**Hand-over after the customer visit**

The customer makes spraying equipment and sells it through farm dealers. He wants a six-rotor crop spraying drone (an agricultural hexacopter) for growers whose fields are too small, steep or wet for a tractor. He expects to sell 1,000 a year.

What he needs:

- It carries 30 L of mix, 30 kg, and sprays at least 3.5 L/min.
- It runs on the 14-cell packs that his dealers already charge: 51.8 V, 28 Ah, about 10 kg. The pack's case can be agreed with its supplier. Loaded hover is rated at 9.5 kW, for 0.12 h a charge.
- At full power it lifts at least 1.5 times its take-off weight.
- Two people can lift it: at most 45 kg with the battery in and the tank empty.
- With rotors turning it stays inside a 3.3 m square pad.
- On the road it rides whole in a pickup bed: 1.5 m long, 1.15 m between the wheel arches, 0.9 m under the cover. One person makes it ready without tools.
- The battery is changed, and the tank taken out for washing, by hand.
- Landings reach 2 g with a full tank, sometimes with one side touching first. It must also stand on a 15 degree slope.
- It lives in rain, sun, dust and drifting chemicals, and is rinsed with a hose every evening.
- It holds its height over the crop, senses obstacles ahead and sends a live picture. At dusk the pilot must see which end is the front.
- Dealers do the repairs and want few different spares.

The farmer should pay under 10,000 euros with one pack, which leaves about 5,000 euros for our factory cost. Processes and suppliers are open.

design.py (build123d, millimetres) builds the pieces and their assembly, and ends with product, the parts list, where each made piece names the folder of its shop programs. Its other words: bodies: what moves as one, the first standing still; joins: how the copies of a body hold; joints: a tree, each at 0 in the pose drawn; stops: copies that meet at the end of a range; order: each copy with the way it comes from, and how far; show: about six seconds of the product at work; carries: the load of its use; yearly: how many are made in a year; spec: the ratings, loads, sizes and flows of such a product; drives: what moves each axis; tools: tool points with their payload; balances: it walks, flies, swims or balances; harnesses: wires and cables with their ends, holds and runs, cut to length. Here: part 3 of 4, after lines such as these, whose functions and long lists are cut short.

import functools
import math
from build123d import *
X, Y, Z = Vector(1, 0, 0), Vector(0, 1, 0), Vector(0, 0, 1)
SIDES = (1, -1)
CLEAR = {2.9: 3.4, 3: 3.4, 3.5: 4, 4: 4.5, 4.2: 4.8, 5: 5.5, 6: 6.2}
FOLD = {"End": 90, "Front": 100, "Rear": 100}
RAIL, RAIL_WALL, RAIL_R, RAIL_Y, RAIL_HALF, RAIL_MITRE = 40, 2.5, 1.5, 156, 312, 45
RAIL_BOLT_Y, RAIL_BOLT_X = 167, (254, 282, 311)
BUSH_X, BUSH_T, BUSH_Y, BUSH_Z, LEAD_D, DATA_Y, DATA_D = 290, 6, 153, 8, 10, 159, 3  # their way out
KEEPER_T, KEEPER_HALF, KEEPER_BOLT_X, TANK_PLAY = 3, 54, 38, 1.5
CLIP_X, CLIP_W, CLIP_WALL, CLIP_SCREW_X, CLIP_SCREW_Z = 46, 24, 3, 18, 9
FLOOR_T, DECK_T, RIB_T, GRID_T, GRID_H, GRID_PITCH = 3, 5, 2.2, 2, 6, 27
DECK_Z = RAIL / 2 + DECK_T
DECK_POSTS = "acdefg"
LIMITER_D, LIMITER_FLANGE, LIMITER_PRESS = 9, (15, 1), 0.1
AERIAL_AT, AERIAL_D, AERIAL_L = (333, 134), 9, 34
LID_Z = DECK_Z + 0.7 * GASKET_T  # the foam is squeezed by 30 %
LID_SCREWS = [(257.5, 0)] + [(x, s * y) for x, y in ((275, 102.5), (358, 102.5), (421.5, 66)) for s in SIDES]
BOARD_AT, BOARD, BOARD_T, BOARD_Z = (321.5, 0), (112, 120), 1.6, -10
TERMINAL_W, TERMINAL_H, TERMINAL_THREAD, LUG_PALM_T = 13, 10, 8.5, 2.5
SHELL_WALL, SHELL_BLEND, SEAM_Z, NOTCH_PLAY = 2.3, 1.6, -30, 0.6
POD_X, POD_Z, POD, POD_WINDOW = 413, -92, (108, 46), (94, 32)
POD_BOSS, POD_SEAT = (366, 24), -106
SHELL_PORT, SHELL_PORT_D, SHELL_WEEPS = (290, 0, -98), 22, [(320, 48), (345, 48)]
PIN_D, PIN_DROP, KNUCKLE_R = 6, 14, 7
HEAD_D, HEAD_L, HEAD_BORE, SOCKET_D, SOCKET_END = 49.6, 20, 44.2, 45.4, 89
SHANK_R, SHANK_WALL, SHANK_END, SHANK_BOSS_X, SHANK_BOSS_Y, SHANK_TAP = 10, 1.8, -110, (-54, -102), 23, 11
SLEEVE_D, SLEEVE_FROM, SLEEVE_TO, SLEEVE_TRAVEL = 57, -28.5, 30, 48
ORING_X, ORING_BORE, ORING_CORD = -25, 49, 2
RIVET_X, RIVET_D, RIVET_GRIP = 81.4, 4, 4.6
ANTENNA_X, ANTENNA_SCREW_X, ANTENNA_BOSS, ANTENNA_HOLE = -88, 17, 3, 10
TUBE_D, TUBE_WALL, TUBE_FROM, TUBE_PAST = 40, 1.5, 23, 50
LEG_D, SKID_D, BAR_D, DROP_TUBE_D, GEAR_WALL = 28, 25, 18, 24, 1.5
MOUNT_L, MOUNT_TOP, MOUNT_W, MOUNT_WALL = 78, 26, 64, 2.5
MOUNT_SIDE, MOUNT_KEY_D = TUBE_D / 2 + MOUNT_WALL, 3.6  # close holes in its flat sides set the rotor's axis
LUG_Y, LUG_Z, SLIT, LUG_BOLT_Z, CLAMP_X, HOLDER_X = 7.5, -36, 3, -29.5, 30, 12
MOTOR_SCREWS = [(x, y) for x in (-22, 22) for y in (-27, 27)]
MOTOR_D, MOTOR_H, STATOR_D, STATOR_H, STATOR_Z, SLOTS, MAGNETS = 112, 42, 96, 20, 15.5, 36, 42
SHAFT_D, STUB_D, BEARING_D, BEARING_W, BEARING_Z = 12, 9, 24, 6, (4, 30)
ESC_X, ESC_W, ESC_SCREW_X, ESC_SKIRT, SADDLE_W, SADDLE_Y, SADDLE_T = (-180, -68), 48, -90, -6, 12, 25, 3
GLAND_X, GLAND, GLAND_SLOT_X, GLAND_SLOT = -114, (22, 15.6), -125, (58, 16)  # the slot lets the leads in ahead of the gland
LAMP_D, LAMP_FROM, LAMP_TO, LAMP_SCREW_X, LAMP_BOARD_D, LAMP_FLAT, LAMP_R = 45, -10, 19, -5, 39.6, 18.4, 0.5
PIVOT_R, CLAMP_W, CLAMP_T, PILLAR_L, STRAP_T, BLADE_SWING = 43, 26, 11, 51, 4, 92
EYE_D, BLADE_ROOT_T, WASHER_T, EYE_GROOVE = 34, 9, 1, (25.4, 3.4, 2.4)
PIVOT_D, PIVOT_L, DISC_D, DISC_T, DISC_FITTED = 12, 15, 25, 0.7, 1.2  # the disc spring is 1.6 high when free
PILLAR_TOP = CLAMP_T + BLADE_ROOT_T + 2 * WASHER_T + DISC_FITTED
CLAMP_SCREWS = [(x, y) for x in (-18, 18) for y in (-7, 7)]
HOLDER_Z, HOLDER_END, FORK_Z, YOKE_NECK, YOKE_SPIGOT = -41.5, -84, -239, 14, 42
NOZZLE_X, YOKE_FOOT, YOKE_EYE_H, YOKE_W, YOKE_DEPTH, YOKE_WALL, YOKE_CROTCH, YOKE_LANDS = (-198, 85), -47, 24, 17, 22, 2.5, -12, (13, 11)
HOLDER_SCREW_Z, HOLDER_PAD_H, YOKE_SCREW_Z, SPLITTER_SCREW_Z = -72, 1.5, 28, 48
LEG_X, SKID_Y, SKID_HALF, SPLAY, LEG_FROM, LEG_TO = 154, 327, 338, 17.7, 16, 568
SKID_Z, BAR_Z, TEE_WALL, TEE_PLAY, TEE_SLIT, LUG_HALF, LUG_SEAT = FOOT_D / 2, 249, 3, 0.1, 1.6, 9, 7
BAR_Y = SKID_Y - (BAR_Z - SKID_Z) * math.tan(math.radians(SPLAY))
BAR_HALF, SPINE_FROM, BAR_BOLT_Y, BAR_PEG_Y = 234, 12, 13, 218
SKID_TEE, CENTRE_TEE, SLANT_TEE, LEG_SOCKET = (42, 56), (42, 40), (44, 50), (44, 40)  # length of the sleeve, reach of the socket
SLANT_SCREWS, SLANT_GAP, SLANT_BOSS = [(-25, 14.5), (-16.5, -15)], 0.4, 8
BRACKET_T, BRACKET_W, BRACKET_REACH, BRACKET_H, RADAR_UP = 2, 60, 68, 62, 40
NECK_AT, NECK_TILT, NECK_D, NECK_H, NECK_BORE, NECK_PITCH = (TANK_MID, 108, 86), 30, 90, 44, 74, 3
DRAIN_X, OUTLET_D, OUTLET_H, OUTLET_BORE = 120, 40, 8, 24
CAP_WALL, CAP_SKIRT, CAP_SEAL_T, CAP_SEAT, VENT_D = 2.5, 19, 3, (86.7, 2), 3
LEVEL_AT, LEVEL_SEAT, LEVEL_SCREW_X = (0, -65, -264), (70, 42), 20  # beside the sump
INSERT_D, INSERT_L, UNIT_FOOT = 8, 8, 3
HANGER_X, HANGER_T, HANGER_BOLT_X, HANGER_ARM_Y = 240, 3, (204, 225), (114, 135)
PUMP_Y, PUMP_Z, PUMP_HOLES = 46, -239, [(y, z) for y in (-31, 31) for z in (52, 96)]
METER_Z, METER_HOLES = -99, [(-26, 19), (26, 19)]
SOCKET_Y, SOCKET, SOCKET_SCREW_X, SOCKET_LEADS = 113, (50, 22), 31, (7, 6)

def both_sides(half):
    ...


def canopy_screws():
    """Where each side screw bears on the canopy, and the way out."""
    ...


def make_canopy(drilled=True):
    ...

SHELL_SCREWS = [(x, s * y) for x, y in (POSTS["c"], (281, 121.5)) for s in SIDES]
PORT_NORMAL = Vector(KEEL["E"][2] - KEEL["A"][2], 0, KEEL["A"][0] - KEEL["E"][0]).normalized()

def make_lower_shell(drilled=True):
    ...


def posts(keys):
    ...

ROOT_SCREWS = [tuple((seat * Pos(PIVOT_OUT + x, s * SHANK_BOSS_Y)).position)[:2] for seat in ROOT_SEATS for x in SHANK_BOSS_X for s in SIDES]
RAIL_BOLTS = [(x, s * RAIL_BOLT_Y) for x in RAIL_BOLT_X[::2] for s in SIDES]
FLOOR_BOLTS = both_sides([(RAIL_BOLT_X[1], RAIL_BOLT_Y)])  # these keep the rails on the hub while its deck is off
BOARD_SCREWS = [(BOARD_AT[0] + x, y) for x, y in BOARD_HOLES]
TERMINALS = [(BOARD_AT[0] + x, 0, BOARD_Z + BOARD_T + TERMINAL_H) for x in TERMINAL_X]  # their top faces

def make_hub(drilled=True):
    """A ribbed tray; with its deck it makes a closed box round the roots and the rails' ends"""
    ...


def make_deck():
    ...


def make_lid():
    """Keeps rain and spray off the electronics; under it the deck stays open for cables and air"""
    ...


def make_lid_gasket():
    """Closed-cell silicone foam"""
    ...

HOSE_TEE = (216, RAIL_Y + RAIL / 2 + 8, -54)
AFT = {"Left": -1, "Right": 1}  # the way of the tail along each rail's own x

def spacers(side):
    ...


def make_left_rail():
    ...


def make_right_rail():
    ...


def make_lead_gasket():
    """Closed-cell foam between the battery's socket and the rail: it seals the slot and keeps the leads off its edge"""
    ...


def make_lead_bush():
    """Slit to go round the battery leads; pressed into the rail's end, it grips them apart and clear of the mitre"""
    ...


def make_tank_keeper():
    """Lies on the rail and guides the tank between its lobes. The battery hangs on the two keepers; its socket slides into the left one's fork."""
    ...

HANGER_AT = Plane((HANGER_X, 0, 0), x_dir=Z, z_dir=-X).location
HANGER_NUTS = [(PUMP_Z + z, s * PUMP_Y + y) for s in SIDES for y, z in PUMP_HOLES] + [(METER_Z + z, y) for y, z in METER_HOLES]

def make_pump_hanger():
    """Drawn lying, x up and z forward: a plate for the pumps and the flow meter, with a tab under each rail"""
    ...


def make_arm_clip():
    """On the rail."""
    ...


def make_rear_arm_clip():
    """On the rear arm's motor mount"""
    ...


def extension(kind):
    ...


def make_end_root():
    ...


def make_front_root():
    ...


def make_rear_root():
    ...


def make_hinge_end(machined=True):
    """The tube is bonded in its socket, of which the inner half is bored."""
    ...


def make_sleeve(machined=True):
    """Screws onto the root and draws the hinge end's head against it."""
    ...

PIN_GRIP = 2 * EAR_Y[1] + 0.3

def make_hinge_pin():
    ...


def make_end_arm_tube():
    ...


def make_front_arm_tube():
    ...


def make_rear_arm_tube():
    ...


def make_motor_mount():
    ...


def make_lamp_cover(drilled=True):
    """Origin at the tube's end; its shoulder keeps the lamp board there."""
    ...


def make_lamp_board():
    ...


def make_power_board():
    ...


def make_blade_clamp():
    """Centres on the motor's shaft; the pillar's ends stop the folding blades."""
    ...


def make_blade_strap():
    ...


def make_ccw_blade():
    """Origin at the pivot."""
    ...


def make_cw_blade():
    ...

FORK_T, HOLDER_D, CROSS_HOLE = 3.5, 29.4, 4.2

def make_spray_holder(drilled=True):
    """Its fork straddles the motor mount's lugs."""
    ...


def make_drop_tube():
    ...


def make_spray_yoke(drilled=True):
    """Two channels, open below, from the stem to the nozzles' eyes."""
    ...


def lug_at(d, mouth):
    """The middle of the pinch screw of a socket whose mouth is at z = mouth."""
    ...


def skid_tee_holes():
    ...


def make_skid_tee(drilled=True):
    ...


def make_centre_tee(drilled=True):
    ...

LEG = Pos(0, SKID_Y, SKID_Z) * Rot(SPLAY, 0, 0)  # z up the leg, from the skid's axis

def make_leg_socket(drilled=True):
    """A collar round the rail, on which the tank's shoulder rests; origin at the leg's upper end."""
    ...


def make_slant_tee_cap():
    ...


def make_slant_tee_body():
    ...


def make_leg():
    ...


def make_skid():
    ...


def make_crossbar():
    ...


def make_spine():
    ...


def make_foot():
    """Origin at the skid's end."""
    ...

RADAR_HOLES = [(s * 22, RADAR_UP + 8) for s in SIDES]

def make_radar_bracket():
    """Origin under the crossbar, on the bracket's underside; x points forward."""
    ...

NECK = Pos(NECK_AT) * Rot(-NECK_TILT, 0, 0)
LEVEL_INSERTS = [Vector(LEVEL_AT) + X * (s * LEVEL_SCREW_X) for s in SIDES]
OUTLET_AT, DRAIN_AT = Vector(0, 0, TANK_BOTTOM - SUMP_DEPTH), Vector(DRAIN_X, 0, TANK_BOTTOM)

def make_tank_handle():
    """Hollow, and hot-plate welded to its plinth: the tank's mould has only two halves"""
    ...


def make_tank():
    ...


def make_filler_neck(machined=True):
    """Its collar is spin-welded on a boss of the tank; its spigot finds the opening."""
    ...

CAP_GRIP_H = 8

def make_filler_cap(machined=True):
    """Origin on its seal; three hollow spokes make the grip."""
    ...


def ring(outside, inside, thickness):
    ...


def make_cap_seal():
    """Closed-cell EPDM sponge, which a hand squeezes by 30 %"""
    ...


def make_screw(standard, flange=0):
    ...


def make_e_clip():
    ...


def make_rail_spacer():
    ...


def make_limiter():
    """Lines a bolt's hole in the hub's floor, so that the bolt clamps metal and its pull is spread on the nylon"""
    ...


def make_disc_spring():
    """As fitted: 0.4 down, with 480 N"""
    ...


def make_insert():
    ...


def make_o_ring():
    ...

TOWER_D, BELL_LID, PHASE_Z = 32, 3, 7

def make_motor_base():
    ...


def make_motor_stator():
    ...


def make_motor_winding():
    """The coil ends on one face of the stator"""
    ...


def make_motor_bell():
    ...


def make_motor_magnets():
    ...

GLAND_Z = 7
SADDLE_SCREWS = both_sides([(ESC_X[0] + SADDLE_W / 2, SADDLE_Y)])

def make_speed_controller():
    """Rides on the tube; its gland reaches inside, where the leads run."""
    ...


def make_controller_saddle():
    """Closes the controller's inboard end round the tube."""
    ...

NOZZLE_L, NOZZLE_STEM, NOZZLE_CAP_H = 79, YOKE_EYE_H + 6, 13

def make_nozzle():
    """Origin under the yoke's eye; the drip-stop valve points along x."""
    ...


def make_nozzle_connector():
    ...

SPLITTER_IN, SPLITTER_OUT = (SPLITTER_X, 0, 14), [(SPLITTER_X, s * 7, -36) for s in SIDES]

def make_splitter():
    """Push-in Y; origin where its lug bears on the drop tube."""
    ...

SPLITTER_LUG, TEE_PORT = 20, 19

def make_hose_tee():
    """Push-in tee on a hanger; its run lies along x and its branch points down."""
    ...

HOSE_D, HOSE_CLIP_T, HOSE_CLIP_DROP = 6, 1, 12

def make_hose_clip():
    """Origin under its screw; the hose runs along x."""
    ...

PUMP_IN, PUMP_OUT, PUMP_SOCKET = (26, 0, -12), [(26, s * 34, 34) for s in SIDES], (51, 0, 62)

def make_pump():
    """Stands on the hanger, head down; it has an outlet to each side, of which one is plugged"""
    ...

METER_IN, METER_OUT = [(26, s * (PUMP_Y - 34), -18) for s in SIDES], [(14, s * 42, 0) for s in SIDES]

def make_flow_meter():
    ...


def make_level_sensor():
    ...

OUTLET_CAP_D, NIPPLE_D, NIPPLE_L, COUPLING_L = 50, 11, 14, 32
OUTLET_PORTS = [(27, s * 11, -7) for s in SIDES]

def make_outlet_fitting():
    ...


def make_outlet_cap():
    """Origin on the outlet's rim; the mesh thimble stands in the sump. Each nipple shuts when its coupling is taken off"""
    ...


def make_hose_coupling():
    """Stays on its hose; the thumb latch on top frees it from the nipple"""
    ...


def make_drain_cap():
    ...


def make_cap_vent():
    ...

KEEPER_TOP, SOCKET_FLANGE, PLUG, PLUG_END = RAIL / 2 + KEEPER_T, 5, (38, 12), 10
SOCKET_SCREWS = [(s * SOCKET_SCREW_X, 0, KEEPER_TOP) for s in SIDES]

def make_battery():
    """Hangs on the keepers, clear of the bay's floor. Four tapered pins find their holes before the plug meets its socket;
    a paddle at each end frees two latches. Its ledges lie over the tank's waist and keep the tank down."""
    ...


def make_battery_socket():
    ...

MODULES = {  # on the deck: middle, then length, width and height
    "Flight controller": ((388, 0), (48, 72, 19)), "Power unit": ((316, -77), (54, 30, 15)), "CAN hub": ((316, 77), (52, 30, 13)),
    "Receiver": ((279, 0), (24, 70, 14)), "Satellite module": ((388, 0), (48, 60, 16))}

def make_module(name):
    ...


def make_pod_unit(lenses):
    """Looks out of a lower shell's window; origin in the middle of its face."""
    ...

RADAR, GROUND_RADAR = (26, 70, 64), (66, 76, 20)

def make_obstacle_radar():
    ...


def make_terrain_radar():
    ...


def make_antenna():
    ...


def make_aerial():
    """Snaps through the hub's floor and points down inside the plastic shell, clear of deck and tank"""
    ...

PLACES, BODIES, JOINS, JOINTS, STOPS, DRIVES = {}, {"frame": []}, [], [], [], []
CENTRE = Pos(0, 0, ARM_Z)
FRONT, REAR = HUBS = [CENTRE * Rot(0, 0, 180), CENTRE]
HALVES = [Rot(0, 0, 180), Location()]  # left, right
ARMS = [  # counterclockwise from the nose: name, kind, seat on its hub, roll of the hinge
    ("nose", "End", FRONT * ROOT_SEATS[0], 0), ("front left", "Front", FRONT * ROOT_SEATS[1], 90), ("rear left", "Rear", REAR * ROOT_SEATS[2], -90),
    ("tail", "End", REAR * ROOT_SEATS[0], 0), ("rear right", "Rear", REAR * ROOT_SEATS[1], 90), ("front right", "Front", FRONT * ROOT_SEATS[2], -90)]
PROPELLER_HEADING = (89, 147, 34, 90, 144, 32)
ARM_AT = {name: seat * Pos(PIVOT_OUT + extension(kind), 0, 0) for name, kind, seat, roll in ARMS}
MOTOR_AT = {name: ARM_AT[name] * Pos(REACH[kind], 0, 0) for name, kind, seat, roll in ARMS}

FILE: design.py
ON_ARM = {name: {} for name in ARM_AT}
STOWED_SPLAY = {"End": 0, "Front": 6, "Rear": -15}  # keeps the blades of the folded arms apart


def point(place, *at):
    return [round(v, 3) for v in Plane(place).from_local_coords(Vector(*at))]


def heading(place, way):
    return [round(v, 5) for v in Plane(place).from_local_coords(Vector(way)) - place.position]


def facing(at, way):
    """A place whose z points that way."""
    return Plane(Vector(at), z_dir=way).location


def fit(steps, piece, places, way=Z, travel=40, body="frame"):
    """Places copies of a piece, each coming from its own `way`, and gives their names."""
    names, first = [], len(steps)
    for place in places if isinstance(places, list) else [places]:
        PLACES.setdefault(piece, []).append(place)
        names.append(f"{piece}-{len(PLACES[piece])}")
        BODIES.setdefault(body, []).append(names[-1])
        alike = [step for step in steps[first:] if step["from"] == heading(place, way)]
        if alike:
            alike[0]["put"].append(names[-1])
        else:
            steps.append({"put": [names[-1]], "from": heading(place, way), "travel": travel})
    return names if isinstance(places, list) else names[0]


def bring(steps, name, inner, way, travel):
    steps += [{"group": name, "steps": inner}, {"put": ["@" + name], "from": list(way), "travel": travel}]


SOCKET_AT = CENTRE * Pos(0, -SOCKET_Y, 0)


def build_rail(order, half, hand):
    steps, side, outer, aft = [], CENTRE * half, RAIL_Y + RAIL / 2, AFT[hand]
    box = fit(steps, hand + " rail", side * Pos(0, RAIL_Y, 0))
    JOINS.extend([spacer, box, "glue"] for spacer in fit(steps, "Rail spacer", [side * Pos(x, RAIL_Y + y, RAIL_WALL - RAIL / 2) for x, y in spacers(hand) if abs(x) < BUSH_X], travel=50))
    for s in SIDES:
        fit(steps, "Leg socket", half * Pos(s * LEG_X, 0, 0) * LEG * Pos(0, 0, LEG_TO), X * s, 220)
    fit(steps, "Hose clip", side * Pos(-aft * LEG_X, outer + TEE_WALL, -CLIP_SCREW_Z), Y)
    fit(steps, "Rail screw", [side * facing((s * LEG_X, outer + TEE_WALL + HOSE_CLIP_T * (s == -aft and t < 0), t * CLIP_SCREW_Z), Y) for s in SIDES for t in SIDES])
    fit(steps, "Arm clip", side * Plane((aft * CLIP_X, outer, 0), x_dir=Y, z_dir=X).location, X)
    fit(steps, "Rail screw", [side * facing((aft * CLIP_X + t * CLIP_SCREW_X, outer + CLIP_WALL, 0), Y) for t in SIDES])
    fit(steps, "Hose tee", side * Pos(aft * HOSE_TEE[0], *HOSE_TEE[1:]), Y)
    fit(steps, "Rail screw", side * facing((aft * HOSE_TEE[0], outer + 3, -CLIP_SCREW_Z), Y))
    fit(steps, "Tank keeper", side * Pos(0, 0, RAIL / 2))
    fit(steps, "Keeper bolt", [side * Pos(s * KEEPER_BOLT_X, RAIL_BOLT_Y, KEEPER_TOP) for s in SIDES], travel=70)
    fit(steps, "Lock nut M5", [side * facing((s * KEEPER_BOLT_X, RAIL_BOLT_Y, -RAIL / 2), -Z) for s in SIDES])
    if hand == "Left":  # the socket comes with its leads soldered on; they are fed through the gasket and the slot, lugs first
        JOINS.append([fit(steps, "Lead gasket", side * Plane.XZ.offset(RAIL / 2 - RAIL_Y).location), box, "glue"])
        fit(steps, "Battery socket", SOCKET_AT, Y)
        fit(steps, "Unit screw, thread lock", [SOCKET_AT * facing((x, y, RAIL / 2), -Z) for x, y, _ in SOCKET_SCREWS])
        for s in SIDES:
            JOINS.append([fit(steps, "Lead bush", side * Pos(s * BUSH_X - BUSH_T / 2, RAIL_Y, 0) * Plane.YZ.location, Z * s, 60), box, "press"])
    JOINS.extend([spacer, box, "glue"] for spacer in fit(steps, "Rail spacer", [side * Pos(x, RAIL_Y + y, RAIL_WALL - RAIL / 2) for x, y in spacers(hand) if abs(x) > BUSH_X], travel=50))
    bring(order, hand.lower() + " rail", steps, Z, 150)


UNDER_HUB = -RAIL / 2 - FLOOR_T - LIMITER_FLANGE[1]


def build_frame(order):
    for hub, end in zip(HUBS, ("front", "rear")):
        tray = fit(order, "Hub", hub)
        JOINS.extend([limiter, tray, "press"] for limiter in fit(order, "Compression limiter", [hub * Pos(*spot, -RAIL / 2 - FLOOR_T) for spot in ROOT_SCREWS + RAIL_BOLTS + FLOOR_BOLTS], -Z))
        steps = []
        board = fit(steps, "Power board", hub * Pos(*BOARD_AT, BOARD_Z))
        JOINS.extend([terminal, board, "press"] for terminal in fit(steps, "Power terminal", [hub * Pos(*top) for top in TERMINALS]))
        bring(order, end + " power board", steps, Z, 50)
        fit(order, "Small screw", [hub * Pos(*spot, BOARD_Z + BOARD_T) for spot in BOARD_SCREWS])
    JOINS.extend([aerial, "Hub-1", "snap"] for aerial in fit(order, "Radio aerial", [FRONT * Pos(*spot, -RAIL / 2) for spot in both_sides([AERIAL_AT])], travel=60))
    for half, hand in zip(HALVES, AFT):
        build_rail(order, half, hand)
    fit(order, "Rail bolt", [hub * Pos(*spot, RAIL / 2) for hub in HUBS for spot in FLOOR_BOLTS], travel=70)
    fit(order, "Flange nut M5", [hub * facing((*spot, UNDER_HUB), -Z) for hub in HUBS for spot in FLOOR_BOLTS])
    fit(order, "Lug screw", [hub * Pos(*top) * Pos(0, 0, LUG_PALM_T) for hub in HUBS for top in TERMINALS])
    for name, kind, seat, roll in ARMS:
        hinge = ARM_AT[name] * Rot(roll, 0, 0)
        ON_ARM[name]["root"] = fit(order, kind + " root", hinge, Z.rotate(Axis.X, -roll), 60)
        JOINS.append([fit(order, "Sleeve O-ring", hinge * facing(X * ORING_X, X)), ON_ARM[name]["root"], "press"])
    fit(order, "Root screw, thread lock", [hub * facing((*spot, UNDER_HUB), -Z) for hub in HUBS for spot in ROOT_SCREWS])

def build_gear(order):
    lug = lambda d, mouth: facing(lug_at(d, mouth) + X * LUG_SEAT, X)
    legs = []
    for i, half in enumerate(HALVES):
        steps = []
        skid = fit(steps, "Skid", half * LEG)
        for j, s in enumerate(SIDES):
            foot = half * Pos(s * LEG_X, 0, 0) * LEG
            shoe = fit(steps, "Skid tee", foot, X * s, 220)
            fit(steps, "Tube screw", foot * facing(skid_tee_holes()[0][0], -Y))
            legs.append(fit(steps, "Leg", foot * Rot(0, -90, 0), X, 60))
            fit(steps, "Pinch screw", foot * lug(LEG_D, SKID_TEE[1]))
            JOINS.extend([[shoe, legs[-1], "clamp"], [f"Leg socket-{2 * i + j + 1}", legs[-1], "clamp"]])
            JOINS.append([fit(steps, "Foot", half * Pos(s * SKID_HALF, SKID_Y, SKID_Z) * Rot(0, 0, 90 - 90 * s), X, 60), skid, "press"])
        bring(order, ("left gear", "right gear")[i], steps, heading(half * LEG, -Z), 70)
        fit(order, "Pinch screw", [half * Pos(s * LEG_X, 0, 0) * LEG * Pos(0, 0, LEG_TO) * lug(LEG_D, -LEG_SOCKET[1]) for s in SIDES])
    steps, top = [], BAR_D / 2 + TEE_WALL + 0.1
    spine = fit(steps, "Spine", Pos(0, 0, BAR_Z))
    for half, name in zip(HALVES, ("front crossbar", "rear crossbar")):
        inner, middle = [], half * Pos(LEG_X, 0, BAR_Z)
        joint = middle * Plane((0, 0, 0), x_dir=Y, z_dir=-X).location
        fit(inner, "Crossbar", middle * Rot(0, 0, 90))
        JOINS.append([fit(inner, "Centre tee", joint, X, 270), spine, "clamp"])
        bolts = [middle * Pos(0, s * BAR_BOLT_Y, top) for s in SIDES]
        if name == "front crossbar":
            bracket = middle * Pos(0, 0, -top - 0.05 - BRACKET_T)
            fit(inner, "Radar bracket", bracket, -Z, 80)
            fit(inner, "Obstacle radar", bracket * Pos(BRACKET_REACH, 0, RADAR_UP), X)
            fit(inner, "Unit screw, thread lock", [bracket * facing((BRACKET_REACH - BRACKET_T, y, z), -X) for y, z in RADAR_HOLES], travel=15)
            fit(inner, "Terrain radar", bracket, -Z)
            fit(inner, "Radar bolt, thread lock", bolts)
        else:
            fit(inner, "Cross bolt", bolts)
            fit(inner, "Lock nut M4", [middle * facing((0, s * BAR_BOLT_Y, -top), -Z) for s in SIDES])
        bring(steps, name, inner, heading(middle, X), 50)
        fit(steps, "Pinch screw", joint * lug(BAR_D, CENTRE_TEE[1]))
    bring(order, "radar frame", steps, -Z, 150)
    for i, half in enumerate(HALVES):
        for j, s in enumerate(SIDES):
            node = half * Pos(s * LEG_X, BAR_Y, BAR_Z)
            for shell in (fit(order, "Slant tee body", node, -X), fit(order, "Slant tee cap", node, X)):
                JOINS.extend([[shell, legs[2 * i + j], "clamp"], [shell, f"Crossbar-{1 + (i != j)}", "clamp"]])
            fit(order, "Pinch screw", [node * facing((SLANT_BOSS, y, z), X) for y, z in SLANT_SCREWS])


def build_motor(steps, name):
    at, arm, rotor, unit = MOTOR_AT[name] * Pos(0, 0, MOUNT_TOP), name + " arm", name + " rotor", []
    races = [at * Pos(0, 0, z) for z in BEARING_Z]
    base = fit(unit, "Motor base", at, body=arm)
    stator = fit(unit, "Motor stator", at, body=arm)
    fit(unit, "Motor winding", [at * Pos(0, 0, z) for z in (STATOR_Z - 2.5, STATOR_Z + STATOR_H)], body=arm)
    fit(unit, "Motor bearing outer ring", races, body=arm)
    fit(unit, "Motor bearing inner ring", races, body=rotor)
    fit(unit, "Motor bell", ROTOR_AT[name], body=rotor)
    magnets = fit(unit, "Motor magnets", ROTOR_AT[name], body=rotor)
    fit(unit, "Motor snap ring", at * Pos(0, 0, BEARING_Z[0] - 1), body=rotor)
    steps.append({"put": [copy for step in unit for copy in step["put"]], "from": [0, 0, 1], "travel": 30})
    fit(steps, "Motor screw, thread lock", [at * facing((*spot, -4), -Z) for spot in MOTOR_SCREWS], travel=70, body=arm)
    JOINTS.append({"name": rotor, "type": "hinge", "on": arm, "moves": rotor, "at": point(at, 0, 0, 20), "axis": [0, 0, 1]})
    # Loaded hover: 110 N at 3,100 rpm and 4.1 N m. At the motor's 3,500 W: 190 N at 4,080 rpm and 7 N m.
    DRIVES.append({"joint": rotor, "by": [stator, magnets], "rated": 4.5, "peak": 7, "speed": 4080 * 6})
    ON_ARM[name]["motor"] = base


ROTOR_AT = {name: Pos(MOTOR_AT[name].position) * Pos(0, 0, MOUNT_TOP) * Rot(0, 0, turn) for name, turn in zip(MOTOR_AT, PROPELLER_HEADING)}
SPLITTER_AT = Pos(0, -DROP_TUBE_D / 2, FORK_Z + SPLITTER_SCREW_Z - SPLITTER_LUG) * Rot(0, 0, 90)


def build_spray_bar(steps, name):
    at, arm, inner = MOTOR_AT[name], name + " arm", []
    ON_ARM[name]["stem"] = fit(inner, "Drop tube", at * Rot(0, -90, 0), body=arm)
    fit(inner, "Spray holder", at, Z, 60, arm)
    for piece, s in zip(("Holder bolt", "Lock nut M4"), SIDES):
        fit(inner, piece, at * facing((0, s * (HOLDER_D / 2 + 0.05), HOLDER_SCREW_Z), Y * s), body=arm)
    fit(inner, "Spray yoke", at * Pos(0, 0, FORK_Z), -Z, 50, arm)
    for piece, s in zip(("Cross bolt", "Lock nut M4"), SIDES):
        fit(inner, piece, at * facing((s * DROP_TUBE_D / 2, 0, FORK_Z + YOKE_SCREW_Z), X * s), body=arm)
    ON_ARM[name]["splitter"] = fit(inner, "Hose splitter", at * SPLITTER_AT, -X, 20, arm)
    fit(inner, "Tube screw", at * SPLITTER_AT * facing((-4, 0, SPLITTER_LUG), -X), body=arm)
    eyes = [at * Pos(x, 0, FORK_Z + YOKE_FOOT) * Rot(0, 0, 180 * (x < 0)) for x in NOZZLE_X]
    fit(inner, "Nozzle", eyes, -Z, 50, arm)
    ON_ARM[name]["nozzles"] = fit(inner, "Nozzle connector", [eye * Pos(0, 0, YOKE_EYE_H) for eye in eyes], Z, 20, arm)
    bring(steps, name + " spray bar", inner, -Z, 40)
    fit(steps, "Cross bolt", [at * facing((s * HOLDER_X, LUG_Y + FORK_T, LUG_BOLT_Z), Y) for s in SIDES], body=arm)
    fit(steps, "Lock nut M4", [at * facing((s * HOLDER_X, -LUG_Y - FORK_T, LUG_BOLT_Z), -Y) for s in SIDES], body=arm)


def build_arm(order, name, kind, roll):
    steps, arm, hinge, at, parts = [], name + " arm", ARM_AT[name] * Rot(roll, 0, 0), MOTOR_AT[name], ON_ARM[name]
    end = parts["end"] = fit(steps, "Hinge end", hinge, body=arm)
    sleeve = fit(steps, "Locking sleeve", hinge, X, 130, name + " sleeve")
    parts["tube"] = fit(steps, kind + " arm tube", ARM_AT[name], X, 80, arm)
    stop = fit(steps, "Arm rivet", [hinge * facing((RIVET_X, 0, s * SOCKET_D / 2), Z * s) for s in SIDES], body=arm)[0]
    mount = fit(steps, "Motor mount", at, X, 120, arm)
    build_motor(steps, name)
    clip_side = roll // 90 * (kind == "Rear")  # the side that faces the front arm when both are folded
    if clip_side:
        fit(steps, "Rear arm clip", at * Plane(Y * (clip_side * MOUNT_SIDE), x_dir=Y * clip_side, z_dir=X).location, X, body=arm)
    for s in SIDES:
        fit(steps, "Clip screw" if s == clip_side else "Tube screw", [at * facing((t * CLIP_SCREW_X, s * (MOUNT_SIDE + CLIP_WALL * (s == clip_side)), 0), Y * s) for t in SIDES], body=arm)
    fit(steps, "Clamp screw, thread lock", [at * facing((s * CLAMP_X, LUG_Y, LUG_BOLT_Z), Y) for s in SIDES], body=arm)
    JOINS.extend([[end, parts["tube"], "glue"], [mount, parts["tube"], "clamp"]])
    parts["controller"] = fit(steps, "Speed controller", at, Z, 50, arm)
    fit(steps, "Tube screw", [at * facing((ESC_SCREW_X, s * ESC_W / 2, 0), Y * s) for s in SIDES], body=arm)
    fit(steps, "Controller saddle", at, -Z, body=arm)
    fit(steps, "Small screw", [at * facing((*spot, ESC_SKIRT - SADDLE_T), -Z) for spot in SADDLE_SCREWS], body=arm)
    tip = at * Pos(TUBE_PAST, 0, 0)
    parts["lamp"] = fit(steps, "Lamp board", tip * Plane.YZ.location, Z, 20, arm)
    fit(steps, "Green lamp cover" if tip.position.X < 0 else "Red lamp cover", tip, X, 30, arm)
    fit(steps, "Small screw", [tip * facing((LAMP_SCREW_X, s * (LAMP_D / 2 - 0.03), 0), Y * s) for s in SIDES], body=arm)
    if kind != "End":
        build_spray_bar(steps, name)
    bring(order, arm, steps, heading(hinge, X), 60)
    pin = fit(order, "Hinge pin", hinge * facing((0, -PIN_GRIP / 2, -PIN_DROP), Y), -Z, 50)
    order[-1]["aside"] = {sleeve: heading(hinge, X * SLEEVE_TRAVEL)}
    JOINS.append([fit(order, "Pin clip", hinge * Plane((0, PIN_GRIP / 2, -PIN_DROP), x_dir=Z, z_dir=Y).location, -X, 20), pin, "snap"])
    order[-1]["aside"] = order[-2]["aside"]
    lock, fold = name + " lock", name + " fold"
    JOINTS.append({"name": lock, "type": "turn-slide", "on": arm, "moves": name + " sleeve", "at": point(hinge, 0, 0, 0), "axis": heading(hinge, X), "range": [0, SLEEVE_TRAVEL], "holds_by": [sleeve, parts["root"]]})
    # The sleeve holds an arm open only. Folded, nose and tail hang on their stops, the front arms sit in the rails' clips and the rear arms clip onto the front arms.
    JOINTS.insert(0, {"name": fold, "type": "hinge", "on": "frame", "moves": arm, "at": point(hinge, 0, 0, -PIN_DROP), "axis": heading(hinge, Y), "range": [0, FOLD[kind]],
                      "after": {lock + ".slide": SLEEVE_TRAVEL, **stowed(name, kind, roll)}, "holds_by": [sleeve, parts["root"]]})
    STOPS.extend([{"joint": fold, "at": angle, "between": [end, parts["root"]]} for angle in (0, FOLD[kind])] + [{"joint": lock + ".slide", "at": travel, "between": [sleeve, other]} for travel, other in ((0, end), (SLEEVE_TRAVEL, stop))])


def stowed(name, kind, roll):
    """The rotor turned square to its arm, with both blades swung inboard."""
    turn = (MOTOR_AT[name].orientation.Z + 90 - STOWED_SPLAY[kind] * roll / 90 - ROTOR_AT[name].orientation.Z + 180) % 360 - 180
    return {name + " rotor": round(turn), name + " blade 1": BLADE_SWING, name + " blade 2": -BLADE_SWING}


def build_propeller(order, name, hand):
    """Its blades are a pair, matched to 20 g mm of moment about the shaft; it is checked on a balancing mandrel before it is fitted."""
    steps, rotor, at = [], name + " rotor", ROTOR_AT[name] * Pos(0, 0, MOTOR_H)
    clamp = fit(steps, "Blade clamp", at, body=rotor)
    pivots = [at * Rot(0, 0, turn) * Pos(PIVOT_R, 0, CLAMP_T) for turn in (0, 180)]
    for i, pivot in enumerate(pivots, 1):
        joint = f"{name} blade {i}"
        fit(steps, "Pivot sleeve", pivot * Pos(0, 0, PILLAR_TOP - PIVOT_L - CLAMP_T), body=rotor)
        fit(steps, "Blade washer", pivot, body=rotor)
        blade = fit(steps, hand + " propeller blade", pivot * Pos(0, 0, WASHER_T + BLADE_ROOT_T / 2), body=joint)
        washer = fit(steps, "Blade washer", pivot * Pos(0, 0, WASHER_T + BLADE_ROOT_T), body=rotor)
        fit(steps, "Disc spring", pivot * Pos(0, 0, 2 * WASHER_T + BLADE_ROOT_T), body=rotor)
        JOINTS.append({"name": joint, "type": "hinge", "on": rotor, "moves": joint, "at": point(pivot, 0, 0, 4), "axis": [0, 0, 1], "range": [-BLADE_SWING, BLADE_SWING], "holds_by": [washer, blade]})
        STOPS.extend({"joint": joint, "at": s * BLADE_SWING, "between": [blade, clamp]} for s in SIDES)
    fit(steps, "Blade strap", at * Pos(0, 0, PILLAR_TOP), body=rotor)
    fit(steps, "Blade bolt, thread lock", [pivot * Pos(0, 0, PILLAR_TOP + STRAP_T - CLAMP_T) for pivot in pivots], body=rotor)
    bring(order, name + " propeller", steps, Z, 40)
    fit(order, "Propeller screw, thread lock", [at * Pos(*spot, PILLAR_TOP + STRAP_T) for spot in CLAMP_SCREWS], body=rotor)


def build_decks(order):
    for name in ("rear left", "rear right"):
        post = ARM_AT[name] * Pos(ANTENNA_X, 0, RAIL / 2 + ANTENNA_BOSS)
        ON_ARM[name]["antenna"] = fit(order, "Antenna", post)
        fit(order, "Antenna screw, thread lock", [post * Pos(s * ANTENNA_SCREW_X, 0, 3) for s in SIDES], travel=60)
    fit(order, "Deck", [hub * Pos(0, 0, RAIL / 2) for hub in HUBS])
    for piece, spots in (("Root screw, thread lock", ROOT_SCREWS), ("Frame screw", posts(DECK_POSTS)), ("Deck bolt", RAIL_BOLTS)):
        fit(order, piece, [hub * Pos(*spot, DECK_Z) for hub in HUBS for spot in spots], travel=70)
    fit(order, "Flange nut M5", [hub * facing((*spot, UNDER_HUB), -Z) for hub in HUBS for spot in RAIL_BOLTS])
    for name, (spot, size) in MODULES.items():  # each on double-sided foam tape, which is not drawn
        rear = name == "Satellite module"
        JOINS.append([fit(order, name, HUBS[rear] * Pos(*spot, DECK_Z)), f"Deck-{1 + rear}", "glue"])


def build_pumps(order):
    steps, at = [], REAR * HANGER_AT
    hanger = fit(steps, "Pump hanger", at)
    JOINS.extend([nut, hanger, "press"] for nut in fit(steps, "Clinch nut", [at * Pos(*spot, HANGER_T) for spot in HANGER_NUTS]))
    for s, spare in zip(SIDES, PUMP_OUT):
        seat = REAR * Pos(HANGER_X, s * PUMP_Y, PUMP_Z)
        pump = fit(steps, "Pump", seat, X)
        JOINS.append([fit(steps, "Port plug", seat * Pos(spare), travel=20), pump, "press"])  # gripped by the push-in port's collet
    fit(steps, "Flow meter", REAR * Pos(HANGER_X, 0, METER_Z), X)
    fit(steps, "Unit screw, thread lock", [at * facing((*spot, -UNIT_FOOT), -Z) for spot in HANGER_NUTS])
    bring(order, "pump set", steps, -Z, 80)
    bolts = both_sides([(x, RAIL_BOLT_Y) for x in HANGER_BOLT_X])
    fit(order, "Keeper bolt", [REAR * Pos(*spot, RAIL / 2) for spot in bolts], travel=70)
    fit(order, "Lock nut M5", [REAR * facing((*spot, -RAIL / 2 - HANGER_T), -Z) for spot in bolts])


def build_tank(order):
    """Tank and battery go in last, by hand. With the battery out, and the two hose couplings and the level sensor's plug undone, the tank lifts out."""
    steps = []
    tank = fit(steps, "Tank", CENTRE)
    JOINS.extend([insert, tank, "press"] for insert in fit(steps, "Tank insert", [CENTRE * facing(at, -Z) for at in LEVEL_INSERTS]))  # set hot, so that the knurl melts in
    JOINS.extend([handle, tank, "weld"] for handle in fit(steps, "Tank handle", HUBS))
    JOINS.extend([neck, tank, "weld"] for neck in fit(steps, "Filler neck", [hub * NECK for hub in HUBS], travel=20))
    JOINS.extend([boss, tank, "weld"] for boss in fit(steps, "Outlet fitting", [CENTRE * Pos(at) for at in (OUTLET_AT, DRAIN_AT)], -Z))
    outlet = fit(steps, "Outlet cap", CENTRE * Pos(OUTLET_AT - Z * OUTLET_H), -Z)
    fit(steps, "Drain cap", CENTRE * Pos(DRAIN_AT - Z * OUTLET_H), -Z)
    fit(steps, "Level sensor", CENTRE * Plane(LEVEL_AT, x_dir=-Z, z_dir=X).location, X)
    fit(steps, "Unit screw, thread lock", [CENTRE * facing(at - Z * UNIT_FOOT, -Z) for at in LEVEL_INSERTS])
    bring(order, "tank", steps, Z, 420)
    JOINS.extend([tank, f"Leg socket-{n}", "rests"] for n in range(1, 5))
    JOINS.extend([coupling, outlet, "snap"] for coupling in fit(order, "Hose coupling", [PLACES["Outlet cap"][0] * Pos(at) for at in OUTLET_PORTS], X, 20))
    for hub, end in zip(HUBS, ("front", "rear")):
        steps, cap, seat = [], end + " cap", hub * NECK * Pos(0, 0, NECK_H + CAP_SEAL_T * 0.7)
        lid = fit(steps, "Filler cap", seat, body=cap)
        JOINS.append([fit(steps, "Cap seal", seat * Pos(0, 0, -CAP_SEAL_T), -Z, body=cap), lid, "press"])
        JOINS.append([fit(steps, "Cap vent", seat * Pos(0, 0, CAP_GRIP_H), -Z, body=cap), lid, "snap"])
        bring(order, cap, steps, heading(seat, Z), 30)
        JOINTS.append({"name": cap, "type": "screw", "on": "frame", "moves": cap, "at": point(seat, 0, 0, 0), "axis": heading(seat, Z), "pitch": NECK_PITCH, "range": [0, CAP_SKIRT / NECK_PITCH * 360], "comes_out": True})
    battery = fit(order, "Battery", CENTRE, travel=400)
    JOINS.extend([battery, f"Tank keeper-{n}", "snap"] for n in (1, 2))


def build_covers(order):
    for hub, unit, end in zip(HUBS, ("Camera", "Status lamp"), ("front", "rear")):
        steps = []
        shell = fit(steps, "Lower shell", hub)
        JOINS.append([fit(steps, "Grommet", hub * facing(SHELL_PORT, PORT_NORMAL), travel=20), shell, "snap"])
        fit(steps, unit, hub * Pos(POD_X, 0, POD_Z))
        steps[-1] = {"put": steps[-1]["put"], "path": [heading(hub, X * -8), [0, 0, 100]]}
        fit(steps, "Small screw", [hub * Pos(POD_BOSS[0], s * POD_BOSS[1], POD_SEAT + 2) for s in SIDES])
        bring(order, end + " lower shell", steps, -Z, 12)
        order[-1] = {"put": order[-1]["put"], "path": [[0, 0, -11], heading(hub, (120, 0, -40))]}
        fit(order, "Frame screw", [hub * facing((*spot, -RAIL / 2 - FLOOR_T - SHELL_WALL), -Z) for spot in SHELL_SCREWS], travel=70)
        fit(order, "Lid gasket", hub * Pos(0, 0, DECK_Z))
        fit(order, "Inner lid", hub * Pos(0, 0, LID_Z))
        fit(order, "Small screw", [hub * Pos(*spot, LID_Z + 2) for spot in LID_SCREWS])
        fit(order, "Canopy", hub, travel=130)
        fit(order, "Small screw", [hub * facing(at, way) for at, way in canopy_screws()], travel=20)


ORDER = []
build_frame(ORDER)
build_gear(ORDER)
for arm_name, arm_kind, _, arm_roll in ARMS:
    build_arm(ORDER, arm_name, arm_kind, arm_roll)
build_decks(ORDER)
build_pumps(ORDER)
build_covers(ORDER)
build_tank(ORDER)
SPIN = dict(zip(ARM_AT, SIDES * 3))
for arm_name, spin in SPIN.items():
    build_propeller(ORDER, arm_name, "CCW" if spin > 0 else "CW")


# ---------------------------------------------------------------- wiring and hoses; inside the covers
# Rails. VBAT: battery, 51.8 V, 186 A in hover and 207 A when it is down to 46 V; its own switch and fuse cut all drives. Half goes to each power board by 25 mm2 leads.
#        AUX: fused outlets of the boards, 51.8 V, 5 A: power unit and CAN hub in front, the two pumps behind.
#        VFC: power unit, 5 V 3 A, for the flight controller and the receiver alone.
#        +5V: the CAN hub's own converter, 1 A at most on each port: each radar, the camera, and the boards, where each outlet has a resettable fuse.
#        +12V: each speed controller, 0.06 A, to its arm's lamp.
# Each motor has its own speed controller (31 A in hover, 68 A at full thrust) on an XT90 of a board, with throttle lines S1 to S6 from the flight controller.
# Pumps take P1 and P2; the flow meter gives FLOW1 and FLOW2, the level sensor LEVEL. The radars report through the CAN hub; satellite module, status lamp
# and battery (charge, current, cells, temperature) through the boards' CAN line. The power unit also gives the pack's voltage, as VSENSE.
HARNESSES = []
CAN = [("+5V", "red"), ("CANH", "yellow"), ("CANL", "green"), ("GND", "black")]
SHARED = [("P1", "blue"), ("P2", "blue"), ("FLOW1", "grey"), ("FLOW2", "grey"), *CAN[1:3]]
VFC, LEVEL = ("VFC", "red"), ("LEVEL", "white")
XT_MINUS, XT_PLUS = 1, 2  # poles of an AMASS XT plug
M8_PLUS, M8_SECOND, M8_MINUS, M8_SIGNAL = 1, 2, 3, 4  # poles of an M8 plug, IEC 61076-2-104; the 3-pole plug lacks the second
OPEN_HUB = {"after": "Antenna-2"}  # plugged before the decks go on


def port(copy, place, at, out, by="lead", row=None, **more):
    return {"on": copy, "by": by, "at": point(place, *at), "out": heading(place, out), **({"row": heading(place, row)} if row else {}), **more}


def fused(number):
    """The 5 V wire of a board's outlet."""
    return f"+5V_J{number}", "red"


def socket(rear, number, **more):
    return {"board": f"Power board-{1 + rear}", "ref": f"J{number}", "keyed": "label", **more}


def module_port(name, out, shift, by):
    """A socket in the side of a unit on a deck."""
    (x, y), (length, width, height) = MODULES[name]
    row = Y if out.X else X
    at = Vector(x + out.X * length / 2, y + out.Y * width / 2, DECK_Z + height / 2) + row * shift
    return port(name + "-1", HUBS[name == "Satellite module"], at, out, by, row, keyed="label")


def way(place, *spots):
    return [point(place, *spot) for spot in spots]


def cores(nets, size, amps, poles):
    """An end whose poles are not listed takes the wires in turn, from pin 1."""
    pins = [poles.get(end, range(1, len(nets) + 1)) for end in "ab"]
    return [[net, f"a.{a}", f"b.{b}", f"{size} {colour}", amps if colour in ("red", "black") else 0.02] for (net, colour), a, b in zip(nets, *pins)]


def lead(name, after, a, b, length, through, nets, size="AWG26", amps=0.4, cover="sleeve", holds=None, poles=None):
    HARNESSES.append({"name": name, "after": after, "ends": {"a": a, "b": b}, "holds": holds or {}, "runs": [{"via": ["a", length, *through, "b"], **({"cover": cover} if cover else {})}],
                      "wires": cores(nets, size + " silicone", amps, poles or {})})


def coax(name, a, b, run):
    HARNESSES.append({"name": name, "after": "Satellite module-1", "ends": {"a": a, "b": b}, "runs": [{"via": ["a", *run, "b"], "cover": "sleeve"}], "cables": [{"kind": "coax RG178", "d": 1.8, "from": "a", "to": "b"}]})


def hold(place, at, along, **by):
    return {"at": point(place, *at), "along": heading(place, along), **by}


def hose(name, d, a, b, run, holds=None, **more):
    HARNESSES.append({"name": name, **more, "ends": {"a": a | {"by": "fitting"}, "b": b | {"by": "fitting"}}, "holds": holds or {}, "runs": [["a", *run, "b"]],
                      "cables": [{"kind": f"black PU hose {d}x{round(d * 0.65)}", "d": d, "from": "a", "to": "b"}]})


def wire_arm(name, kind):
    parts, arm, motor = ON_ARM[name], ARM_AT[name], MOTOR_AT[name]
    rear = arm.position.X > 0
    hub, controller, mouth = HUBS[rear], parts["controller"], SHANK_END - extension(kind)
    s = 0 if kind == "End" else round(math.copysign(1, arm.position.X * arm.position.Y))
    power, signal, trunk = (62, 105, 660) if s else (51, 115, 470)
    gland = Vector(GLAND_X - GLAND[0] / 2, 0, GLAND_Z)
    pins = {str(pin): point(motor, *(gland + spot)) for pin, spot in enumerate([(0, -3, -2), (0, 3, -2), (0, -1, 3), (0, 1, 3)], 1)}
    HARNESSES.append({
        "name": name + " drive", "after": f"@{name} arm",
        "ends": {"power": socket(rear, 3 + s % 3), "signal": socket(rear, 6 + s % 3), "controller": port(controller, motor, gland, -X, pins=pins)},
        "holds": {"fork": {"at": point(arm, mouth + (25 if kind == "End" else -10), 0, 0), "along": heading(arm, X)}},
        "runs": [["power", power, "fork"], ["signal", signal, *way(hub, (352, s * 72, 11) if s else (375, 0, 11)), "fork"], {"via": ["fork", trunk, point(arm, 0, 0, 0), "controller"], "cover": "braid"}],
        "wires": [["GND", "power.1", "controller.1", "AWG10 silicone black", 31], ["VBAT", "power.2", "controller.2", "AWG10 silicone red", 31],
                  [f"S{1 + s % 3}", "signal.1", "controller.3", "AWG26 silicone white", 0.02], ["GND", "signal.2", "controller.4", "AWG26 silicone black", 0.02]]})
    phases = {"row": Y, "pitch": 6}
    lead(name + " phases", controller, port(controller, motor, (ESC_X[1], 0, MOUNT_TOP + PHASE_Z), X, "solder", **phases), port(parts["motor"], motor, (2 - MOTOR_D / 2, 0, MOUNT_TOP + PHASE_Z), -X, **phases),
         13, [], [(phase, "black") for phase in "UVW"], "AWG10", 38, None)
    lead(name + " lamp", controller, port(controller, motor, gland + X * GLAND[0], X), {"board": parts["lamp"], "ref": "J1"}, 174, way(motor, (-62, 0, -11), (-25, 0, 11), (10, 0, -11)), [("+12V", "red"), CAN[3]], amps=0.06)


def wire_battery(rear):
    hub, left, bush, (cup_x, cup_z), back = HUBS[rear], -1 if rear else 1, f"Lead bush-{1 + rear}", SOCKET_LEADS, SOCKET_Y + SOCKET[1] / 2
    for number, top, s, net, length in zip((1, 2), TERMINALS, (-1, 1), [("VBAT", "red"), CAN[3]], (166, 180)):  # tubular lugs 25-8
        inside, outside = [(36, 150, s * BUSH_Z), (150, 150, s * BUSH_Z)], [(317, 126, s * BUSH_Z), (top[0] + 3, 56, 6 + s * 3)]
        inside, outside = (way(hub, *((x, left * y, z) for x, y, z in spots)) for spots in (inside, outside))
        lead(f"battery {net[0]} {'rear' if rear else 'front'}", "@left rail", port("Battery socket-1", hub, (cup_x, left * back, s * cup_z), Y * left, "solder"), port(f"Power terminal-{2 * rear + number}", hub, top, Y * left, "ring M8", Z, mm2=25),
             305, [*inside, "bush", length, *outside], [net], "25 mm2", 104, "sleeve", {"bush": hold(hub, (BUSH_X, left * BUSH_Y, s * BUSH_Z), X, by=bush)})
    if not rear:
        lead("battery data", "@left rail", port("Battery socket-1", hub, (0, back, 0), Y, "solder", X, pitch=2), socket(0, 18), 316, [*way(hub, (30, 157, 0), (240, 157, 0)), "bush", 162, *way(hub, (324, 130, 4), (332, 60, 12))],
             CAN[1:], amps=0.02, cover="twisted", holds={"bush": hold(hub, (BUSH_X, DATA_Y, 0), X, by=bush)})


def wire_front():
    fc, last, can_hub = "Flight controller", "Satellite module-1", "CAN hub"
    lead("link", "@right rail", socket(0, 10), socket(1, 11), 109, [point(CENTRE, -314, 122, -8), "t1", 554, "t2", 109, point(CENTRE, 314, 122, -8)], [(f"S{n + 3}>S{n}", "white") for n in (1, 2, 3)] + SHARED + CAN[::3],
         amps=0.7, cover="braid", holds={f"t{n}": hold(CENTRE, (x, 149.5, -14.9), X, by="tape", on="Right rail-1") for n, x in enumerate((-276, 276), 1)})
    lead("control", last, module_port(fc, -X, 0, "JST GH 14"), socket(0, 9, **OPEN_HUB), 60, way(FRONT, (335, 0, 24)), [(f"S{n}", "white") for n in range(1, 7)] + SHARED + [LEVEL, CAN[3]], amps=0.05, cover=None)
    for s, n, name in ((1, 1, can_hub), (-1, 2, "Power unit")):
        lead(name + " feed", last, socket(0, 11 + n, **OPEN_HUB), module_port(name, X, s * 7, "XT30"), 130, way(FRONT, (400, s * 34, -3), (404, s * 56, 22), (385, s * 80, 36)), [(f"AUX{n}", "red"), CAN[3]], "AWG20", 0.3,
             poles={"b": (XT_PLUS, XT_MINUS)})
    lead("5 V and pack voltage", last, module_port("Power unit", X, 7, "lead"), module_port(fc, -Y, -12, "JST XH 3"), 60, way(FRONT, (368, -64, 31)), [VFC, ("VSENSE", "white"), CAN[3]], "AWG22", 0.8, "twisted")
    lead("receiver", last, module_port(fc, -X, 24, "JST GH 4"), module_port("Receiver", X, 24, "JST GH 4"), 70, [], [VFC, ("RX", "yellow"), ("TX", "green"), CAN[3]], cover="twisted")
    lead("CAN", last, module_port(fc, Y, -14, "JST GH 3"), module_port(can_hub, X, -8, "JST GH 3"), 50, way(FRONT, (366, 62, 31)), CAN[1:], amps=0.02, cover="twisted")
    lead("boards' 5 V", last, module_port(can_hub, -Y, -18, "JST GH 2"), socket(0, 17, **OPEN_HUB), 65, way(FRONT, (306, 36, 26)), CAN[::3], amps=0.7, cover="twisted")
    for n, s in enumerate(SIDES):
        coax(f"radio aerial {n + 1}", port(f"Radio aerial-{n + 1}", PLACES["Radio aerial"][n], (0, 0, 1.5), Z), module_port("Receiver", X, s * 9, "SMA"), [170, *way(FRONT, (335, s * 112, 10), (342, s * 56, 14), (336, s * 24, 26))])
    shell, drop = "@front lower shell", [(370, 46, 38), (400, 52, 22), (402, 54, -24), (350, 26, -58)]
    radar, ground = (PLACES[unit][0] for unit in ("Obstacle radar", "Terrain radar"))
    lead("obstacle radar", shell, module_port(can_hub, -Y, 18, "JST GH 4"), port("Obstacle radar-1", radar, (RADAR[0] / 2, 10, RADAR[2] / 2), Z), 500, way(FRONT, *drop, (290, 0, -98), (258, 10, -160)), CAN)
    lead("terrain radar", shell, module_port(can_hub, -Y, 6, "JST GH 4"), port("Terrain radar-1", ground, (20, -GROUND_RADAR[1] / 2, -10), -Y), 545, [*way(FRONT, *drop, (290, -4, -98), (256, -14, -170)), "radar", 100],
         CAN, holds={"radar": hold(radar, (RADAR[0] / 2 + 4, -RADAR[1] / 2 - 1.7, 0), -Z, by="tape", on="Obstacle radar-1")})
    lead("level sensor", shell, socket(0, 19, **OPEN_HUB), port("Level sensor-1", PLACES["Level sensor"][0], (10, 0, 0), X, "M8 3", after="@tank"), 615,
         [*way(FRONT, (350, -36, 14), (388, -46, 10), (402, -57, -22), (350, -26, -58), (290, 4, -98), (250, 30, -200), (235, 44, -310), (175, 40, -338)), "bar", 215], [fused(19), LEVEL, CAN[3]], amps=0.02,
         holds={"bar": hold(HALVES[0], (LEG_X, 60, BAR_Z + BAR_D / 2 + 1.5), Y, tie="Crossbar-1")}, poles={"b": (M8_PLUS, M8_SIGNAL, M8_MINUS)})
    camera = ("Camera-1", PLACES["Camera"][0])
    lead("video", shell, module_port("Receiver", -Y, 0, "JST GH 3"), port(*camera, (-20, -22, 13), Z), 260, way(FRONT, (300, -54, 30), (384, -52, 38), (400, -51, 20), (402, -52, -24)), [("VIDEO+", "yellow"), ("VIDEO-", "green"), CAN[3]], amps=0.02)
    lead("camera supply", shell, module_port(can_hub, -Y, -6, "JST GH 2"), port(*camera, (-20, 22, 13), Z), 225, way(FRONT * Pos(0, -4, 0), *drop[:3]), CAN[::3], amps=0.5)


def wire_rear():
    shell, module = "@rear lower shell", "Satellite module"
    lead("satellite module", module + "-1", module_port(module, -X, 0, "JST GH 4"), socket(1, 15, **OPEN_HUB), 65, way(REAR, (334, -12, 24)), [fused(15), *CAN[1:]], cover="twisted")
    lead("status lamp", shell, port("Status lamp-1", PLACES["Status lamp"][0], (-20, -22, 13), Z, "JST GH 4", Y, after="Status lamp-1"), socket(1, 16, **OPEN_HUB), 180, way(REAR, (402, -57, -22), (388, -46, 10), (350, -28, 14)), [fused(16), *CAN[1:]], amps=0.2)
    lead("flow meter", shell, port("Flow meter-1", PLACES["Flow meter"][0], (11, 0, -11), -Z, "M8 5", keyed="B coding"), socket(1, 14, **OPEN_HUB), 385, way(REAR, (262, 0, -160), (276, 0, -128), (288, 0, -95), (350, 28, -56), (402, 57, -22), (388, 46, 10), (340, 28, 14)),
         [fused(14), *SHARED[2:4], CAN[3]], amps=0.05, poles={"a": (M8_PLUS, M8_SIGNAL, M8_SECOND, M8_MINUS)})
    for n, (s, name) in enumerate(zip(SIDES, ("rear right", "rear left")), 1):
        lead(f"pump {n}", shell, port(f"Pump-{n}", PLACES["Pump"][n - 1], PUMP_SOCKET, X, "M8 4", keyed="label"), socket(1, 11 + n, **OPEN_HUB), 335,
             way(REAR, (332, s * 30, -177), (304, s * 12, -156), (285, s * 6, -120), (293, s * 5, -101), (350, s * 22, -62), (403, s * 52, -22), (400, s * 30, -4)),
             [(f"AUX{n}", "red"), CAN[3], SHARED[n - 1], CAN[3]], "AWG20", 1.2, poles={"a": (M8_PLUS, M8_MINUS, M8_SIGNAL, M8_SECOND)})
        coax(name + " antenna", port(ON_ARM[name]["antenna"], ARM_AT[name], (ANTENNA_X, 0, RAIL / 2 + ANTENNA_BOSS - 4), -Z), module_port(module, -X, s * 20, "SMA"),
             [290, *way(REAR, (390, s * 228, 10), (374, s * 148, 12), (326, s * 66, 13), (318, s * 34, 24))])


def lay_hoses():
    meter = PLACES["Flow meter"][0]
    for i, (s, side) in enumerate(zip(SIDES, ("right", "left"))):
        pump, tee = (f"Pump-{i + 1}", PLACES["Pump"][i]), (f"Hose tee-{2 - i}", CENTRE * Pos(HOSE_TEE[0], s * HOSE_TEE[1], HOSE_TEE[2]))
        hose(side + " suction hose", 12, port(f"Hose coupling-{i + 1}", PLACES["Hose coupling"][i], X * COUPLING_L, X), port(*pump, PUMP_IN, -Z), [265, *way(REAR, (125, s * 30, -318), (215, s * 46, -314))])
        hose(side + " pump hose", 8, port(*pump, PUMP_OUT[1 - i], Z), port("Flow meter-1", meter, METER_IN[i], -Z), [89], after="@pump set")
        hose(side + " feed hose", 8, port("Flow meter-1", meter, METER_OUT[i], Y * s), port(*tee, Z * -TEE_PORT, -Z), [180, point(REAR, 250, s * 130, -110)], after="@pump set")
        for aft, name in zip(SIDES, ("rear " + side, "front " + side)):
            parts, motor = ON_ARM[name], MOTOR_AT[name]
            splitter = (parts["splitter"], motor * SPLITTER_AT)
            under = (TUBE_D + HOSE_D) / 2
            holds = {key: {"tie": parts["tube"], "at": point(motor * Rot(turn, 0, 0), x, 0, -under), "along": heading(motor, X)} for key, x, turn in (("arm", ESC_X[0] - 110, 0), ("motor", ESC_X[1] + 6, -55))}
            run = [525 if aft > 0 else 570, "arm", 236, point(motor, -190, 0, -48), "motor", 215, point(motor, -18, -28, -70)]
            if aft < 0:
                holds["leg"] = {"by": f"Hose clip-{2 - i}", "at": point(PLACES["Hose clip"][1 - i], 0, HOSE_D / 2 + HOSE_CLIP_T, -HOSE_CLIP_DROP), "along": [-1, 0, 0]}
                run = [360, "leg", *run]
            hose(name + " arm hose", HOSE_D, port(*tee, X * (aft * TEE_PORT), X * aft), port(*splitter, SPLITTER_IN, Z), run, holds)
            for k, (x, nozzle, length) in enumerate(zip(NOZZLE_X, ("inner", "outer"), (255, 170))):
                top = FORK_Z + YOKE_FOOT + YOKE_EYE_H + NOZZLE_CAP_H
                hose(f"{name} {nozzle} nozzle hose", HOSE_D, port(*splitter, SPLITTER_OUT[k], -Z), port(parts["nozzles"][k], motor, (x, 0, top), Z), [length, *way(motor, (0.28 * x, -20, top - 30), (0.78 * x, -8, top + 32))])


for arm_name, arm_kind, _, _ in ARMS:
    wire_arm(arm_name, arm_kind)
wire_battery(rear=False)
wire_battery(rear=True)
wire_front()
wire_rear()
lay_hoses()

SCREWS = {
    "Small screw": "TAPPING 2.9x9.5",
    "Tube screw": "TAPPING 3.5x9.5",
    "Clip screw": "TAPPING 3.5x13",
    "Pinch screw": "TAPPING 3.5x16",
    "Rail screw": "TAPPING 4.2x9.5",
    "Frame screw": "TAPPING 4.2x16",
    "Antenna screw, thread lock": "ISO7380 M3x8",
    "Root screw, thread lock": "ISO7380 M5x12",
    "Blade bolt, thread lock": "ISO7380 M6x25",
    "Rail bolt": "ISO7380 M5x55",
    "Deck bolt": "ISO7380 M5x60",
    "Keeper bolt": "ISO7380 M5x50",
    "Motor screw, thread lock": "ISO4762 M4x12",
    "Clamp screw, thread lock": "ISO4762 M4x16",
    "Cross bolt": "ISO4762 M4x30",
    "Propeller screw, thread lock": "ISO4762 M4x35",
    "Holder bolt": "ISO4762 M4x35",
    "Radar bolt, thread lock": "ISO4762 M4x35",
}

def copies(piece, shape=None):
    shape = shape or make_screw(SCREWS[piece])
    return [place * shape for place in PLACES[piece]]


if __name__ == "__main__":
    assembly = Compound(children=[
        *copies("Hub", make_hub()),  # Hub
        *copies("Deck", make_deck()),  # Deck
        *copies("Left rail", make_left_rail()),  # Left rail
        *copies("Right rail", make_right_rail()),  # Right rail
        *copies("Lead gasket", make_lead_gasket()),  # Lead gasket
        *copies("Lead bush", make_lead_bush()),  # Lead bush
        *copies("Tank keeper", make_tank_keeper()),  # Tank keeper
        *copies("Arm clip", make_arm_clip()),  # Arm clip
        *copies("Rear arm clip", make_rear_arm_clip()),  # Rear arm clip
        *copies("Pump hanger", make_pump_hanger()),  # Pump hanger
        *copies("Canopy", make_canopy()),  # Canopy
        *copies("Lower shell", make_lower_shell()),  # Lower shell
        *copies("Inner lid", make_lid()),  # Inner lid
        *copies("Lid gasket", make_lid_gasket()),  # Lid gasket
        *copies("End root", make_end_root()),  # End root
        *copies("Front root", make_front_root()),  # Front root
        *copies("Rear root", make_rear_root()),  # Rear root
        *copies("Hinge end", make_hinge_end()),  # Hinge end
        *copies("Locking sleeve", make_sleeve()),  # Locking sleeve
        *copies("Hinge pin", make_hinge_pin()),  # Hinge pin
        *copies("End arm tube", make_end_arm_tube()),  # End arm tube
        *copies("Front arm tube", make_front_arm_tube()),  # Front arm tube
        *copies("Rear arm tube", make_rear_arm_tube()),  # Rear arm tube
        *copies("Motor mount", make_motor_mount()),  # Motor mount
        *copies("Green lamp cover", make_lamp_cover()),  # Green lamp cover
        *copies("Red lamp cover", make_lamp_cover()),  # Red lamp cover
        *copies("Lamp board", make_lamp_board()),  # Lamp board
        *copies("Power board", make_power_board()),  # Power board
        *copies("Blade clamp", make_blade_clamp()),  # Blade clamp
        *copies("Blade strap", make_blade_strap()),  # Blade strap
        *copies("CCW propeller blade", make_ccw_blade()),  # CCW propeller blade
        *copies("CW propeller blade", make_cw_blade()),  # CW propeller blade
        *copies("Spray holder", make_spray_holder()),  # Spray holder
        *copies("Drop tube", make_drop_tube()),  # Drop tube
        *copies("Spray yoke", make_spray_yoke()),  # Spray yoke
        *copies("Leg socket", make_leg_socket()),  # Leg socket
        *copies("Skid tee", make_skid_tee()),  # Skid tee
        *copies("Centre tee", make_centre_tee()),  # Centre tee
        *copies("Slant tee body", make_slant_tee_body()),  # Slant tee body
        *copies("Slant tee cap", make_slant_tee_cap()),  # Slant tee cap
        *copies("Leg", make_leg()),  # Leg
        *copies("Skid", make_skid()),  # Skid
        *copies("Crossbar", make_crossbar()),  # Crossbar
        *copies("Spine", make_spine()),  # Spine
        *copies("Foot", make_foot()),  # Foot
        *copies("Radar bracket", make_radar_bracket()),  # Radar bracket
        *copies("Tank", make_tank()),  # Tank
        *copies("Tank handle", make_tank_handle()),  # Tank handle
        *copies("Filler neck", make_filler_neck()),  # Filler neck
        *copies("Filler cap", make_filler_cap()),  # Filler cap
        *copies("Cap seal", make_cap_seal()),  # Cap seal
        *copies("Motor base", make_motor_base()),  # Motor base
        *copies("Motor stator", make_motor_stator()),  # Motor stator
        *copies("Motor winding", make_motor_winding()),  # Motor winding
        *copies("Motor bell", make_motor_bell()),  # Motor bell
        *copies("Motor magnets", make_motor_magnets()),  # Motor magnets
        *copies("Motor bearing outer ring", ring(BEARING_D, 15.9, BEARING_W)),  # Motor bearing outer ring
        *copies("Motor bearing inner ring", ring(15.8, SHAFT_D, BEARING_W)),  # Motor bearing inner ring
        *copies("Motor snap ring", ring(15.5, SHAFT_D - 1, 1)),  # Motor snap ring
        *copies("Speed controller", make_speed_controller()),  # Speed controller
        *copies("Controller saddle", make_controller_saddle()),  # Controller saddle
        *copies("Nozzle", make_nozzle()),  # Nozzle
        *copies("Nozzle connector", make_nozzle_connector()),  # Nozzle connector
        *copies("Hose splitter", make_splitter()),  # Hose splitter
        *copies("Hose tee", make_hose_tee()),  # Hose tee
        *copies("Hose clip", make_hose_clip()),  # Hose clip
        *copies("Pump", make_pump()),  # Pump
        *copies("Flow meter", make_flow_meter()),  # Flow meter
        *copies("Level sensor", make_level_sensor()),  # Level sensor
        *copies("Outlet fitting", make_outlet_fitting()),  # Outlet fitting
        *copies("Outlet cap", make_outlet_cap()),  # Outlet cap
        *copies("Hose coupling", make_hose_coupling()),  # Hose coupling
        *copies("Drain cap", make_drain_cap()),  # Drain cap
        *copies("Cap vent", make_cap_vent()),  # Cap vent
        *copies("Battery", make_battery()),  # Battery
        *copies("Battery socket", make_battery_socket()),  # Battery socket
        *copies("Flight controller", make_module("Flight controller")),  # Flight controller
        *copies("Power unit", make_module("Power unit")),  # Power unit
        *copies("Receiver", make_module("Receiver")),  # Receiver
        *copies("CAN hub", make_module("CAN hub")),  # CAN hub
        *copies("Satellite module", make_module("Satellite module")),  # Satellite module
        *copies("Camera", make_pod_unit([(0, 22), (-31, 17), (31, 17)])),  # Camera
        *copies("Status lamp", make_pod_unit([(0, 22)])),  # Status lamp
        *copies("Obstacle radar", make_obstacle_radar()),  # Obstacle radar
        *copies("Terrain radar", make_terrain_radar()),  # Terrain radar
        *copies("Antenna", make_antenna()),  # Antenna
        *copies("Radio aerial", make_aerial()),  # Radio aerial
        *copies("Blade washer", ring(30, PIVOT_D + 0.2, WASHER_T)),  # Blade washer
        *copies("Sleeve O-ring", make_o_ring()),  # Sleeve O-ring
        *copies("Rail spacer", make_rail_spacer()),  # Rail spacer
        *copies("Pin clip", make_e_clip()),  # Pin clip
        *copies("Tank insert", make_insert()),  # Tank insert
        *copies("Pivot sleeve", ring(PIVOT_D - 0.03, CLEAR[6], PIVOT_L)),  # Pivot sleeve
        *copies("Disc spring", make_disc_spring()),  # Disc spring
        *copies("Compression limiter", make_limiter()),  # Compression limiter
